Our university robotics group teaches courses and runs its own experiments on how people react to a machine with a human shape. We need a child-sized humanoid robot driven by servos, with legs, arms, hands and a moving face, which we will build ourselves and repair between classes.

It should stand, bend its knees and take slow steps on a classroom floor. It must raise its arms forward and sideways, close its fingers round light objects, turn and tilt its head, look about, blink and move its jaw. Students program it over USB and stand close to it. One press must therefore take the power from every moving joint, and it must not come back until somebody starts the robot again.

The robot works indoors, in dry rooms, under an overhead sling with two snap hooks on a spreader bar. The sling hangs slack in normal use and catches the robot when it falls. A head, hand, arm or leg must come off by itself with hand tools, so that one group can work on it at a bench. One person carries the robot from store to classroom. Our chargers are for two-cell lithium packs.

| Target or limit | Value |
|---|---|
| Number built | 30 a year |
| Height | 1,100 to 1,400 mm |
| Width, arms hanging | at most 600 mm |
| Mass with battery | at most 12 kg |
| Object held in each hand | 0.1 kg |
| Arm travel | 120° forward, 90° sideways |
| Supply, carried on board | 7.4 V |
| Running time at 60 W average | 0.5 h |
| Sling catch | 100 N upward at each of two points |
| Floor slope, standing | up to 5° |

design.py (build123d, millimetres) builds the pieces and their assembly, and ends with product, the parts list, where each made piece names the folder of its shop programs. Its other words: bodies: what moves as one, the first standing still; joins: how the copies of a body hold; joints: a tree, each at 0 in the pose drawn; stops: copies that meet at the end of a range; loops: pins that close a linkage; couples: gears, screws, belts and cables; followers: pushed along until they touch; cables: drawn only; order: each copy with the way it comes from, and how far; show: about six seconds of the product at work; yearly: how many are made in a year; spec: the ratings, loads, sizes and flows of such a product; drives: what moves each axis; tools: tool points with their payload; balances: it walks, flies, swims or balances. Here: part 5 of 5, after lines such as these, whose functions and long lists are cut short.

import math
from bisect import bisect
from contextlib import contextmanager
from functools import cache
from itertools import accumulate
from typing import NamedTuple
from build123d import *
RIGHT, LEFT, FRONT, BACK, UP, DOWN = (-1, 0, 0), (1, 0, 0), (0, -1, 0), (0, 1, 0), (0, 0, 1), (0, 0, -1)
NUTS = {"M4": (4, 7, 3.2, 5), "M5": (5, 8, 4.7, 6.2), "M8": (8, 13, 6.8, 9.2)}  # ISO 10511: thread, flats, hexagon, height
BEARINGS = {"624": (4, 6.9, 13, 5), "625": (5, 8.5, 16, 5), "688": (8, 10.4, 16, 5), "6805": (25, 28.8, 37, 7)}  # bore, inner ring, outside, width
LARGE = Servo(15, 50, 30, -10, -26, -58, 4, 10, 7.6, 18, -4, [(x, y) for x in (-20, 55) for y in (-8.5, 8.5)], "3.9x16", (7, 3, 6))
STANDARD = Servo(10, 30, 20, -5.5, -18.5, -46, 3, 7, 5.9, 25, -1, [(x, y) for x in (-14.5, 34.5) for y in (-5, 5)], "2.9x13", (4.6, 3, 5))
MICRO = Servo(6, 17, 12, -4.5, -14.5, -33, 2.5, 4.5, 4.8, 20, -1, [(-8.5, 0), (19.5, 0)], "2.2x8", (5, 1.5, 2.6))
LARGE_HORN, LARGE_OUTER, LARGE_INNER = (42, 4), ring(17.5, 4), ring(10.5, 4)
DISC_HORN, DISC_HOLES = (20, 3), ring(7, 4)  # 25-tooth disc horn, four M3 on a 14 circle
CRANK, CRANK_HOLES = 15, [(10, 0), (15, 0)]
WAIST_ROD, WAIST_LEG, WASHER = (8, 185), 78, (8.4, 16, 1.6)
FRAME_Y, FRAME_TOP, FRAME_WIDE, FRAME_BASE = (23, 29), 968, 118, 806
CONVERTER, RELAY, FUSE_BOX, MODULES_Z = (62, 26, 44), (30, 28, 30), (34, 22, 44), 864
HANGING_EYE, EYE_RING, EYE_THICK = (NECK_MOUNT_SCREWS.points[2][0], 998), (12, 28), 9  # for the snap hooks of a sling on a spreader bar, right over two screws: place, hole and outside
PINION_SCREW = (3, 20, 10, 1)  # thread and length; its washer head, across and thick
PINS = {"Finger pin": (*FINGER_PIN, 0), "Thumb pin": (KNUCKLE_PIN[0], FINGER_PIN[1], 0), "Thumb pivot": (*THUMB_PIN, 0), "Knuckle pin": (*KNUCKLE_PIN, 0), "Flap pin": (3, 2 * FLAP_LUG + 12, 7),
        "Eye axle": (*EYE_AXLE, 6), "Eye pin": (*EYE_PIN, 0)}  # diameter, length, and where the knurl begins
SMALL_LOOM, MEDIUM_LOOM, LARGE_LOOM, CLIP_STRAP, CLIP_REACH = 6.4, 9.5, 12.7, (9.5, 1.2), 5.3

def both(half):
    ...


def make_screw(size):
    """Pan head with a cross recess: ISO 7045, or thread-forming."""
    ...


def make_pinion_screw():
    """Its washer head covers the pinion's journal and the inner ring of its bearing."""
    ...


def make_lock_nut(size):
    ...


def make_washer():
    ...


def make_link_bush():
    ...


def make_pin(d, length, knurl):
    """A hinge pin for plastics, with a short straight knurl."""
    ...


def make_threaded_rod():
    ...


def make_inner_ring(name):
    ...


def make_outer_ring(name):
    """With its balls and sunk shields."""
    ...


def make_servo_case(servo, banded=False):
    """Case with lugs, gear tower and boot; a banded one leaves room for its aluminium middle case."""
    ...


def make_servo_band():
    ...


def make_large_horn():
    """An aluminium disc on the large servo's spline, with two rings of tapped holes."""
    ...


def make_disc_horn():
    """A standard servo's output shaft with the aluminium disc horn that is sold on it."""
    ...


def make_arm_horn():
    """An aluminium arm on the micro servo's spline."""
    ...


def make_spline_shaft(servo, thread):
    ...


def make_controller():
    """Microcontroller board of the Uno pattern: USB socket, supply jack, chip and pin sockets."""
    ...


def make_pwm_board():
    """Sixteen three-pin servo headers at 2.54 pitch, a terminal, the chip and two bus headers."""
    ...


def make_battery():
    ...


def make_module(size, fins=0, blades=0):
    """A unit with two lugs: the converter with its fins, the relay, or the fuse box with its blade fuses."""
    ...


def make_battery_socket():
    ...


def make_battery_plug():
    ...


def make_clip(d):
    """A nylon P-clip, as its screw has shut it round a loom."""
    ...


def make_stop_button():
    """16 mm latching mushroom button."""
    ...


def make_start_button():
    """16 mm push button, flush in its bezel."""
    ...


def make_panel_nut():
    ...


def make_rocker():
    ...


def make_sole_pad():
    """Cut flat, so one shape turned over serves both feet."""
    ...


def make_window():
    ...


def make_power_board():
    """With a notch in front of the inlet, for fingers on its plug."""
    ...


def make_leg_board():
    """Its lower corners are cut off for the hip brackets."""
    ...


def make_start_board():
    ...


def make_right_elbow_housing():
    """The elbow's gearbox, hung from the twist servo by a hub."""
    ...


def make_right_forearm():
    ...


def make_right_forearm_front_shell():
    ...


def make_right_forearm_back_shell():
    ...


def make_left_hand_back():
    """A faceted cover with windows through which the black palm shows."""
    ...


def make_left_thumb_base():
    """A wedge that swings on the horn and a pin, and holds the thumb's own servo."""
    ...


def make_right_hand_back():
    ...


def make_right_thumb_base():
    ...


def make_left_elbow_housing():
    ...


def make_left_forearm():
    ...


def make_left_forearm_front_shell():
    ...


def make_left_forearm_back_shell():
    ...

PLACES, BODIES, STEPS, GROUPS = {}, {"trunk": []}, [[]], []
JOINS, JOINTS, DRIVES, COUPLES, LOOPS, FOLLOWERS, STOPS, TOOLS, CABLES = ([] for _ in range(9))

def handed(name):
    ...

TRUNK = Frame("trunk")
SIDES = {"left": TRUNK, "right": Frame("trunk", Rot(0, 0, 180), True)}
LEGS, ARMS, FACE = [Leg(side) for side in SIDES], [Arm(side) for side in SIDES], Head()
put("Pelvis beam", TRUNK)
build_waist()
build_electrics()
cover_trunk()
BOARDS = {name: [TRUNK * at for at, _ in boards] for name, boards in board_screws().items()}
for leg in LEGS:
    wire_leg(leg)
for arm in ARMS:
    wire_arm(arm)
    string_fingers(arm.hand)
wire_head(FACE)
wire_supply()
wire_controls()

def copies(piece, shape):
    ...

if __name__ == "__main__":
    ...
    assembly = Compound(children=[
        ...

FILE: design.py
        *copies("Left hand back", make_left_hand_back()),  # Left hand back
        *copies("Right hand back", make_right_hand_back()),  # Right hand back
        *copies("Left thumb base", make_left_thumb_base()),  # Left thumb base
        *copies("Right thumb base", make_right_thumb_base()),  # Right thumb base
        *copies("Left elbow housing", make_left_elbow_housing()),  # Left elbow housing
        *copies("Right elbow housing", make_right_elbow_housing()),  # Right elbow housing
        *copies("Left forearm", make_left_forearm()),  # Left forearm
        *copies("Right forearm", make_right_forearm()),  # Right forearm
        *copies("Left forearm front shell", make_left_forearm_front_shell()),  # Left forearm front shell
        *copies("Right forearm front shell", make_right_forearm_front_shell()),  # Right forearm front shell
        *copies("Left forearm back shell", make_left_forearm_back_shell()),  # Left forearm back shell
        *copies("Right forearm back shell", make_right_forearm_back_shell()),  # Right forearm back shell
        *copies("Window", make_window()),  # Window
        *copies("Sole pad", make_sole_pad()),  # Sole pad
        *copies("Power board", make_power_board()),  # Power board
        *copies("Leg board", make_leg_board()),  # Leg board
        *copies("Start board", make_start_board()),  # Start board
        *copies("Pitch servo", make_servo_case(LARGE, banded=True)),  # Pitch servo
        *copies("Pitch servo middle case", make_servo_band()),  # Pitch servo middle case
        *copies("Roll servo", make_servo_case(LARGE)),  # Roll servo
        *copies("Large servo spline", make_spline_shaft(LARGE, 3)),  # Large servo spline
        *copies("Large horn", make_large_horn()),  # Large horn
        *copies("Standard servo", make_servo_case(STANDARD)),  # Standard servo
        *copies("Standard servo horn", make_disc_horn()),  # Standard servo horn
        *copies("Standard servo spline", make_spline_shaft(STANDARD, 3)),  # Standard servo spline
        *copies("Micro servo", make_servo_case(MICRO)),  # Micro servo
        *copies("Micro horn", make_arm_horn()),  # Micro horn
        *copies("Micro servo spline", make_spline_shaft(MICRO, 2)),  # Micro servo spline
        *copies("Controller", make_controller()),  # Controller
        *copies("PWM board", make_pwm_board()),  # PWM board
        *copies("Battery", make_battery()),  # Battery
        *copies("Converter", make_module(CONVERTER, fins=7)),  # Converter
        *copies("Relay", make_module(RELAY)),  # Relay
        *copies("Stop button", make_stop_button()),  # Stop button
        *copies("Start button", make_start_button()),  # Start button
        *copies("Panel nut", make_panel_nut()),  # Panel nut
        *copies("Rocker switch", make_rocker()),  # Rocker switch
        *copies("Waist rod", make_threaded_rod()),  # Waist rod
        *copies("Washer M8", make_washer()),  # Washer M8
        *copies("Link bush", make_link_bush()),  # Link bush
        *copies("Fuse box", make_module(FUSE_BOX, blades=3)),  # Fuse box
        *copies("Battery socket", make_battery_socket()),  # Battery socket
        *copies("Battery plug", make_battery_plug()),  # Battery plug
        *copies("Small clip", make_clip(SMALL_LOOM)),  # Small clip
        *copies("Medium clip", make_clip(MEDIUM_LOOM)),  # Medium clip
        *copies("Large clip", make_clip(LARGE_LOOM)),  # Large clip
        *copies("Bearing 624 inner ring", make_inner_ring("624")),  # Bearing 624 inner ring
        *copies("Bearing 624 outer ring", make_outer_ring("624")),  # Bearing 624 outer ring
        *copies("Bearing 625 inner ring", make_inner_ring("625")),  # Bearing 625 inner ring
        *copies("Bearing 625 outer ring", make_outer_ring("625")),  # Bearing 625 outer ring
        *copies("Bearing 688 inner ring", make_inner_ring("688")),  # Bearing 688 inner ring
        *copies("Bearing 688 outer ring", make_outer_ring("688")),  # Bearing 688 outer ring
        *copies("Bearing 6805 inner ring", make_inner_ring("6805")),  # Bearing 6805 inner ring
        *copies("Bearing 6805 outer ring", make_outer_ring("6805")),  # Bearing 6805 outer ring
        *copies("Lock nut M4", make_lock_nut("M4")),  # Lock nut M4
        *copies("Lock nut M5", make_lock_nut("M5")),  # Lock nut M5
        *copies("Lock nut M8", make_lock_nut("M8")),  # Lock nut M8
        *copies("Finger pin", make_pin(*PINS["Finger pin"])),  # Finger pin
        *copies("Thumb pin", make_pin(*PINS["Thumb pin"])),  # Thumb pin
        *copies("Thumb pivot", make_pin(*PINS["Thumb pivot"])),  # Thumb pivot
        *copies("Knuckle pin", make_pin(*PINS["Knuckle pin"])),  # Knuckle pin
        *copies("Flap pin", make_pin(*PINS["Flap pin"])),  # Flap pin
        *copies("Eye axle", make_pin(*PINS["Eye axle"])),  # Eye axle
        *copies("Eye pin", make_pin(*PINS["Eye pin"])),  # Eye pin
        *copies("Screw 2.2x6.5", make_screw("2.2x6.5")),  # Screw 2.2x6.5
        *copies("Screw 2.2x8", make_screw("2.2x8")),  # Screw 2.2x8
        *copies("Screw 2.2x9.5", make_screw("2.2x9.5")),  # Screw 2.2x9.5
        *copies("Screw 2.9x13", make_screw("2.9x13")),  # Screw 2.9x13
        *copies("Screw 2.9x16", make_screw("2.9x16")),  # Screw 2.9x16
        *copies("Screw 2.9x19", make_screw("2.9x19")),  # Screw 2.9x19
        *copies("Screw 2.9x8", make_screw("2.9x8")),  # Screw 2.9x8
        *copies("Screw 2.9x9.5", make_screw("2.9x9.5")),  # Screw 2.9x9.5
        *copies("Screw 3.9x16", make_screw("3.9x16")),  # Screw 3.9x16
        *copies("Screw 3.9x19", make_screw("3.9x19")),  # Screw 3.9x19
        *copies("Screw 3.9x25", make_screw("3.9x25")),  # Screw 3.9x25
        *copies("Screw M2x5, thread lock", make_screw("M2x5")),  # Screw M2x5, thread lock
        *copies("Screw M2x6, thread lock", make_screw("M2x6")),  # Screw M2x6, thread lock
        *copies("Screw M3x10, thread lock", make_screw("M3x10")),  # Screw M3x10, thread lock
        *copies("Screw M3x12, thread lock", make_screw("M3x12")),  # Screw M3x12, thread lock
        *copies("Screw M3x16, thread lock", make_screw("M3x16")),  # Screw M3x16, thread lock
        *copies("Screw M3x20, thread lock", make_screw("M3x20")),  # Screw M3x20, thread lock
        *copies("Pinion screw", make_pinion_screw()),  # Pinion screw
        *copies("Screw M3x8, thread lock", make_screw("M3x8")),  # Screw M3x8, thread lock
        *copies("Screw M4x14", make_screw("M4x14")),  # Screw M4x14
        *copies("Screw M5x35", make_screw("M5x35")),  # Screw M5x35
        *copies("Screw M3x6, thread lock", make_screw("M3x6")),  # Screw M3x6, thread lock
        *copies("Screw M5x16", make_screw("M5x16")),  # Screw M5x16
        *copies("Screw M5x16, thread lock", make_screw("M5x16")),  # Screw M5x16, thread lock
    ])

SHELLS = ["Pelvis shell", "Rear pelvis shell", "Left chest shell", "Right chest shell", "Left back cover", "Right back cover", "Outer arm shell", "Inner arm plate", "Shoulder flap", "Finger root",
          "Finger middle", "Finger tip", "Thumb tip", "Eyelids", "Face mask", "Chin", "Skull", *handed("thigh shell"), *handed("foot"), *handed("arm plate"), *handed("palm cover"),
          *handed("hand back"), *handed("thumb base"), *handed("forearm front shell"), *handed("forearm back shell")]
FRAMES = ["Pelvis beam", "Waist bracket", "Chest frame", "Battery strap", "Neck mount", "Board tray", "Hip fork", "Bearing cap", "Gear arm A", "Gear arm B", "Gear cover A", "Gear cover B",
          "Wrist hub", "Pulley", "Neck block", "Neck fork", "Head frame", "Jaw bow", "Eye carrier", "Tie bar", "Tilt link", "Lid link", "Lid rocker", *handed("hip bracket"),
          *handed("thigh frame"), *handed("shin"), *handed("ankle cage"), *handed("bearing block"), *handed("shoulder housing"), *handed("upper arm"), *handed("palm"),
          *handed("elbow housing"), *handed("forearm")]
DARK = ["Eyeball", "Ear cover"]
GEARS = ["Pinion", "Arm pinion", "Shoulder wheel", "Arm wheel"]
LARGE_SERVO = "large digital hobby servo 65x30x48, 7.4 V 6 A, 9 N m stall, metal gears 350:1, potentiometer"
STANDARD_SERVO = "standard digital hobby servo 40x20x40.5, 6 V 2.3 A, 2.4 N m stall, metal gears 275:1, potentiometer, 270 degrees of travel"
MICRO_SERVO = "micro hobby servo 23x12x29, 6 V 0.8 A, 0.2 N m stall, metal gears, potentiometer"


def each(**angles):
    """The same move on both sides."""
    return {f"{side} {joint.replace('_', ' ')}": angle for side in SIDES for joint, angle in angles.items()}


def curled(angle, thumb):
    return each(index_finger=angle, middle_finger=angle, ring_finger=angle, little_finger=angle, thumb=thumb)


def stance(right, left=None):
    """Hip roll, hip pitch, knee, ankle pitch and ankle roll of each leg."""
    joints = "hip roll", "hip pitch", "knee", "ankle pitch", "ankle roll"
    return {f"{side} {joint}": angle for side, angles in (("right", right), ("left", left or right)) for joint, angle in zip(joints, angles)}


# It waddles, and no hip lifts the trunk: the other leg straightens and pushes off with its toe until the trunk leans 15 degrees and its weight lies over the standing foot, with that
# arm out. Only then does the toe leave the floor. The hip roll then holds 4 N m, and peaks at under 6 of the 8 at which it stalls on a spent battery; the busiest leg servo averages about 2.6.
# The shoulders stay within their lasting torque: loads are carried with the elbows bent and low. A straight arm is level only sideways, and for moments: the stored raise forward bends the elbow to 90 degrees before level.
SHIFT, PUSH, LIFT = stance((1, 6, 29, 20, 3), (-2, -2, 8, 7, -3)), stance((10, 15, 31, 17, 5), (-10, 8, 3, -20, -7)), stance((14, 15, 30, 16, 6), (-8, 16, 24, 0, -10))
SHOW = [
    (0.9, {**stance((0, 11, 24, 14, 0)), **each(shoulder_pitch=-14, shoulder_roll=6, arm_twist=-35, elbow=55, wrist_twist=50), **curled(-40, -12), "neck pitch": 18, "eye tilt": 15}),
    (1.1, {**SHIFT, "right shoulder roll": 40, "left shoulder roll": 0, **curled(12, -10), **each(thumb_swing=8), "eyelids": 35}),
    (1.2, {**PUSH, "right shoulder roll": 68, "neck pitch": 0, "eye tilt": 0, "eyelids": 0, "neck yaw": 25}),
    (1, {**LIFT, "neck roll": 15, "neck yaw": 0}),
    (0.8, {**PUSH, "neck roll": 0, "neck yaw": -25}),
    (1.2, {**SHIFT, "right shoulder roll": 40, **curled(-40, -12), "right arm twist": -75, "right elbow": 70, "neck yaw": -10, "eye pan": 18, "jaw": 12}),
    (1.1, {**stance([0] * 5), **each(shoulder_pitch=0, shoulder_roll=0, arm_twist=0, elbow=0, wrist_twist=0, thumb_swing=0), **curled(0, 0), "neck yaw": 0, "eye pan": 0, "jaw": 0})]


def made(piece, material, finish):
    return {"folder": piece.lower().replace(" ", "_"), "material": material, "finish": finish}


def unit(name, finish, material, grams, **more):
    return {"bought": name, "finish": finish, "material": material, "grams": grams, **more}


def tapped(d, pitch, holes, top, depth):
    return [{"male": False, "d": d, "pitch": pitch, "from": [*p, top], "to": [*p, top - depth]} for p in holes]


product = {
    "name": "Printed servo humanoid robot",
    "yearly": 30,
    "pieces": {
        **{piece: made(piece, "PLA", "#dcdee0 plastic") for piece in SHELLS},
        **{piece: made(piece, "PETG", "#26272a plastic") for piece in FRAMES},
        **{piece: made(piece, "PLA", "#141416 plastic") for piece in DARK},
        **{piece: made(piece, "aluminium 7075-T6", "black anodised aluminium") for piece in GEARS},
        "Horn adapter": made("Horn adapter", "aluminium 6061-T6", "aluminium"),
        "Bearing retainer": made("Bearing retainer", "stainless steel 304", "stainless steel"),
        "Window": made("Window", "acrylic", "clear"),
        "Sole pad": made("Sole pad", "rubber", "black rubber"),
        **{piece: made(piece, "FR4", "green") for piece in ("Power board", "Leg board", "Start board")},
        "Pitch servo": unit(LARGE_SERVO, "black plastic", "PA6-GF30", 125),
        "Pitch servo middle case": unit(LARGE_SERVO, "#a8183c paint", "aluminium 6061-T6", 20),
        "Roll servo": unit(LARGE_SERVO, "#b8301e paint", "aluminium 6061-T6", 145),
        "Large servo spline": unit(LARGE_SERVO, "steel", "steel C45", 6, threads=tapped(3, 0.5, [(0, 0)], LARGE.tip, 8)),
        "Large horn": unit("aluminium disc horn 42 mm, 18 teeth", "aluminium", "aluminium 6061-T6", 14, threads=tapped(3, 0.5, LARGE_OUTER + LARGE_INNER, 0, LARGE_HORN[1])),
        "Standard servo": unit(STANDARD_SERVO, "black plastic", "PA6-GF30", 56),
        "Standard servo horn": unit(STANDARD_SERVO, "aluminium", "aluminium 6061-T6", 5, threads=tapped(3, 0.5, DISC_HOLES, 0, DISC_HORN[1])),
        "Standard servo spline": unit(STANDARD_SERVO, "steel", "steel C45", 3, threads=tapped(3, 0.5, [(0, 0)], STANDARD.tip, 8)),

        "Micro servo": unit(MICRO_SERVO, "#2a2233 plastic", "PA6-GF30", 12),
        "Micro horn": unit("aluminium arm horn 15 mm, 20 teeth", "aluminium", "aluminium 6061-T6", 0.6, threads=tapped(2, 0.4, CRANK_HOLES, 0, 2)),
        "Micro servo spline": unit(MICRO_SERVO, "brass", "brass C360", 1.5, threads=tapped(2, 0.4, [(0, 0)], MICRO.tip, 8)),
        "Controller": unit("microcontroller board, Uno pattern, USB, 7 to 12 V", "#0a6a9a plastic", "FR4", 25),
        "PWM board": unit("16-channel PWM servo board PCA9685, I2C, 5 V", "#1a3a9a plastic", "FR4", 9),
        "Battery": unit("lithium polymer battery 7.4 V 5.5 Ah 40.7 Wh 30 C in hard case 138x47x25 with 100 A protection and balancing board and thermistor", "#3a3f48 plastic", "ABS", 308),
        "Converter": unit("step-down converter 7.4 V to 6 V 50 A", "aluminium", "aluminium 6061-T6", 120),
        "Relay": unit("power relay 100 A, coil 6 to 9 V with diode", "black plastic", "PA6-GF30", 50),
        "Fuse box": unit("three-way fuse box with negative bus and fuses of 60 A, 40 A and 3 A", "black plastic", "PA6-GF30", 45),
        "Battery socket": unit("panel socket XT90E-M, 90 A, 120 A for seconds", "#e0b818 plastic", "PA6", 11),
        "Battery plug": unit("plug XT90-F, 90 A, 120 A for seconds", "#e0b818 plastic", "PA6", 8),
        "Small clip": unit("nylon cable P-clip 6.4 mm", "black plastic", "PA6", 0.6),
        "Medium clip": unit("nylon cable P-clip 9.5 mm", "black plastic", "PA6", 0.8),
        "Large clip": unit("nylon cable P-clip 12.7 mm", "black plastic", "PA6", 1),
        "Pinion screw": unit("pan washer head screw M3x20, head 10, with nylon patch", "zinc steel", "steel C45", 1.9, threads=[{"male": True, "d": PINION_SCREW[0], "pitch": 0.5, "from": [0, 0, 0], "to": [0, 0, -PINION_SCREW[1]]}]),
        "Link bush": unit("flanged brass bush 2.3 x 3 x 3", "brass", "brass C260", 0.1),
        "Stop button": unit("latching emergency stop button 16 mm, 3 A", "red plastic", "PC", 12, threads=[{"male": True, "d": 16, "pitch": 1, "from": [0, 0, 0], "to": [0, 0, -12]}]),
        "Start button": unit("momentary push button 16 mm, 3 A", "green plastic", "PC", 7, threads=[{"male": True, "d": 16, "pitch": 1, "from": [0, 0, 0], "to": [0, 0, -12]}]),
        "Panel nut": unit("panel nut M16x1", "black plastic", "PA6-GF30", 1, threads=tapped(16, 1, [(0, 0)], 3, 3)),
        "Rocker switch": {"bought": "SWITCH rocker"},
        "Waist rod": {"bought": "ROD M%dx%d" % WAIST_ROD},
        "Washer M8": {"bought": "ISO7089 M8"},
        **{f"Bearing {name} {ring} ring": {"bought": "BEARING " + name} for name in BEARINGS for ring in ("inner", "outer")},
        **{"Lock nut " + size: {"bought": "ISO10511 " + size} for size in NUTS},
        **{name: unit(f"knurled steel hinge pin {d}x{length}", "zinc steel", "free-cutting steel 11SMnPb30", round(0.0062 * d * d * length, 1)) for name, (d, length, _) in PINS.items()},
        **{name: {"bought": ("ISO7045 " if "M" in name else "TAPPING ") + name.split()[1].replace(",", " nylon patch")} for name in PLACES if name.startswith("Screw")}},
    "bodies": BODIES, "joins": JOINS, "joints": JOINTS, "stops": STOPS, "couples": COUPLES, "loops": LOOPS, "followers": FOLLOWERS,
    "drives": DRIVES, "tools": TOOLS, "cables": CABLES,
    "balances": True,  # it has no sense of balance: it stands and steps by stored poses and sinks without power, so it starts and runs on a slack sling from its two eyes
    "order": GROUPS + STEPS[0],  # leads and cords go in before the clips and covers
    "show": [{"move": move, "seconds": seconds} for seconds, move in SHOW],
    "spec": {"grams": 9000, "size": [545, None, 1250], "volts": 7.4, "watts": 60, "run_hours": 0.5,
             "loads": [{"on": "Neck mount-1", "newtons": 100, "way": list(UP), "at": [x, FRAME_Y[0] - EYE_THICK / 2, HANGING_EYE[1] + EYE_RING[0] / 2]} for x in both(HANGING_EYE[0])]}}  # the sling catches twice its weight
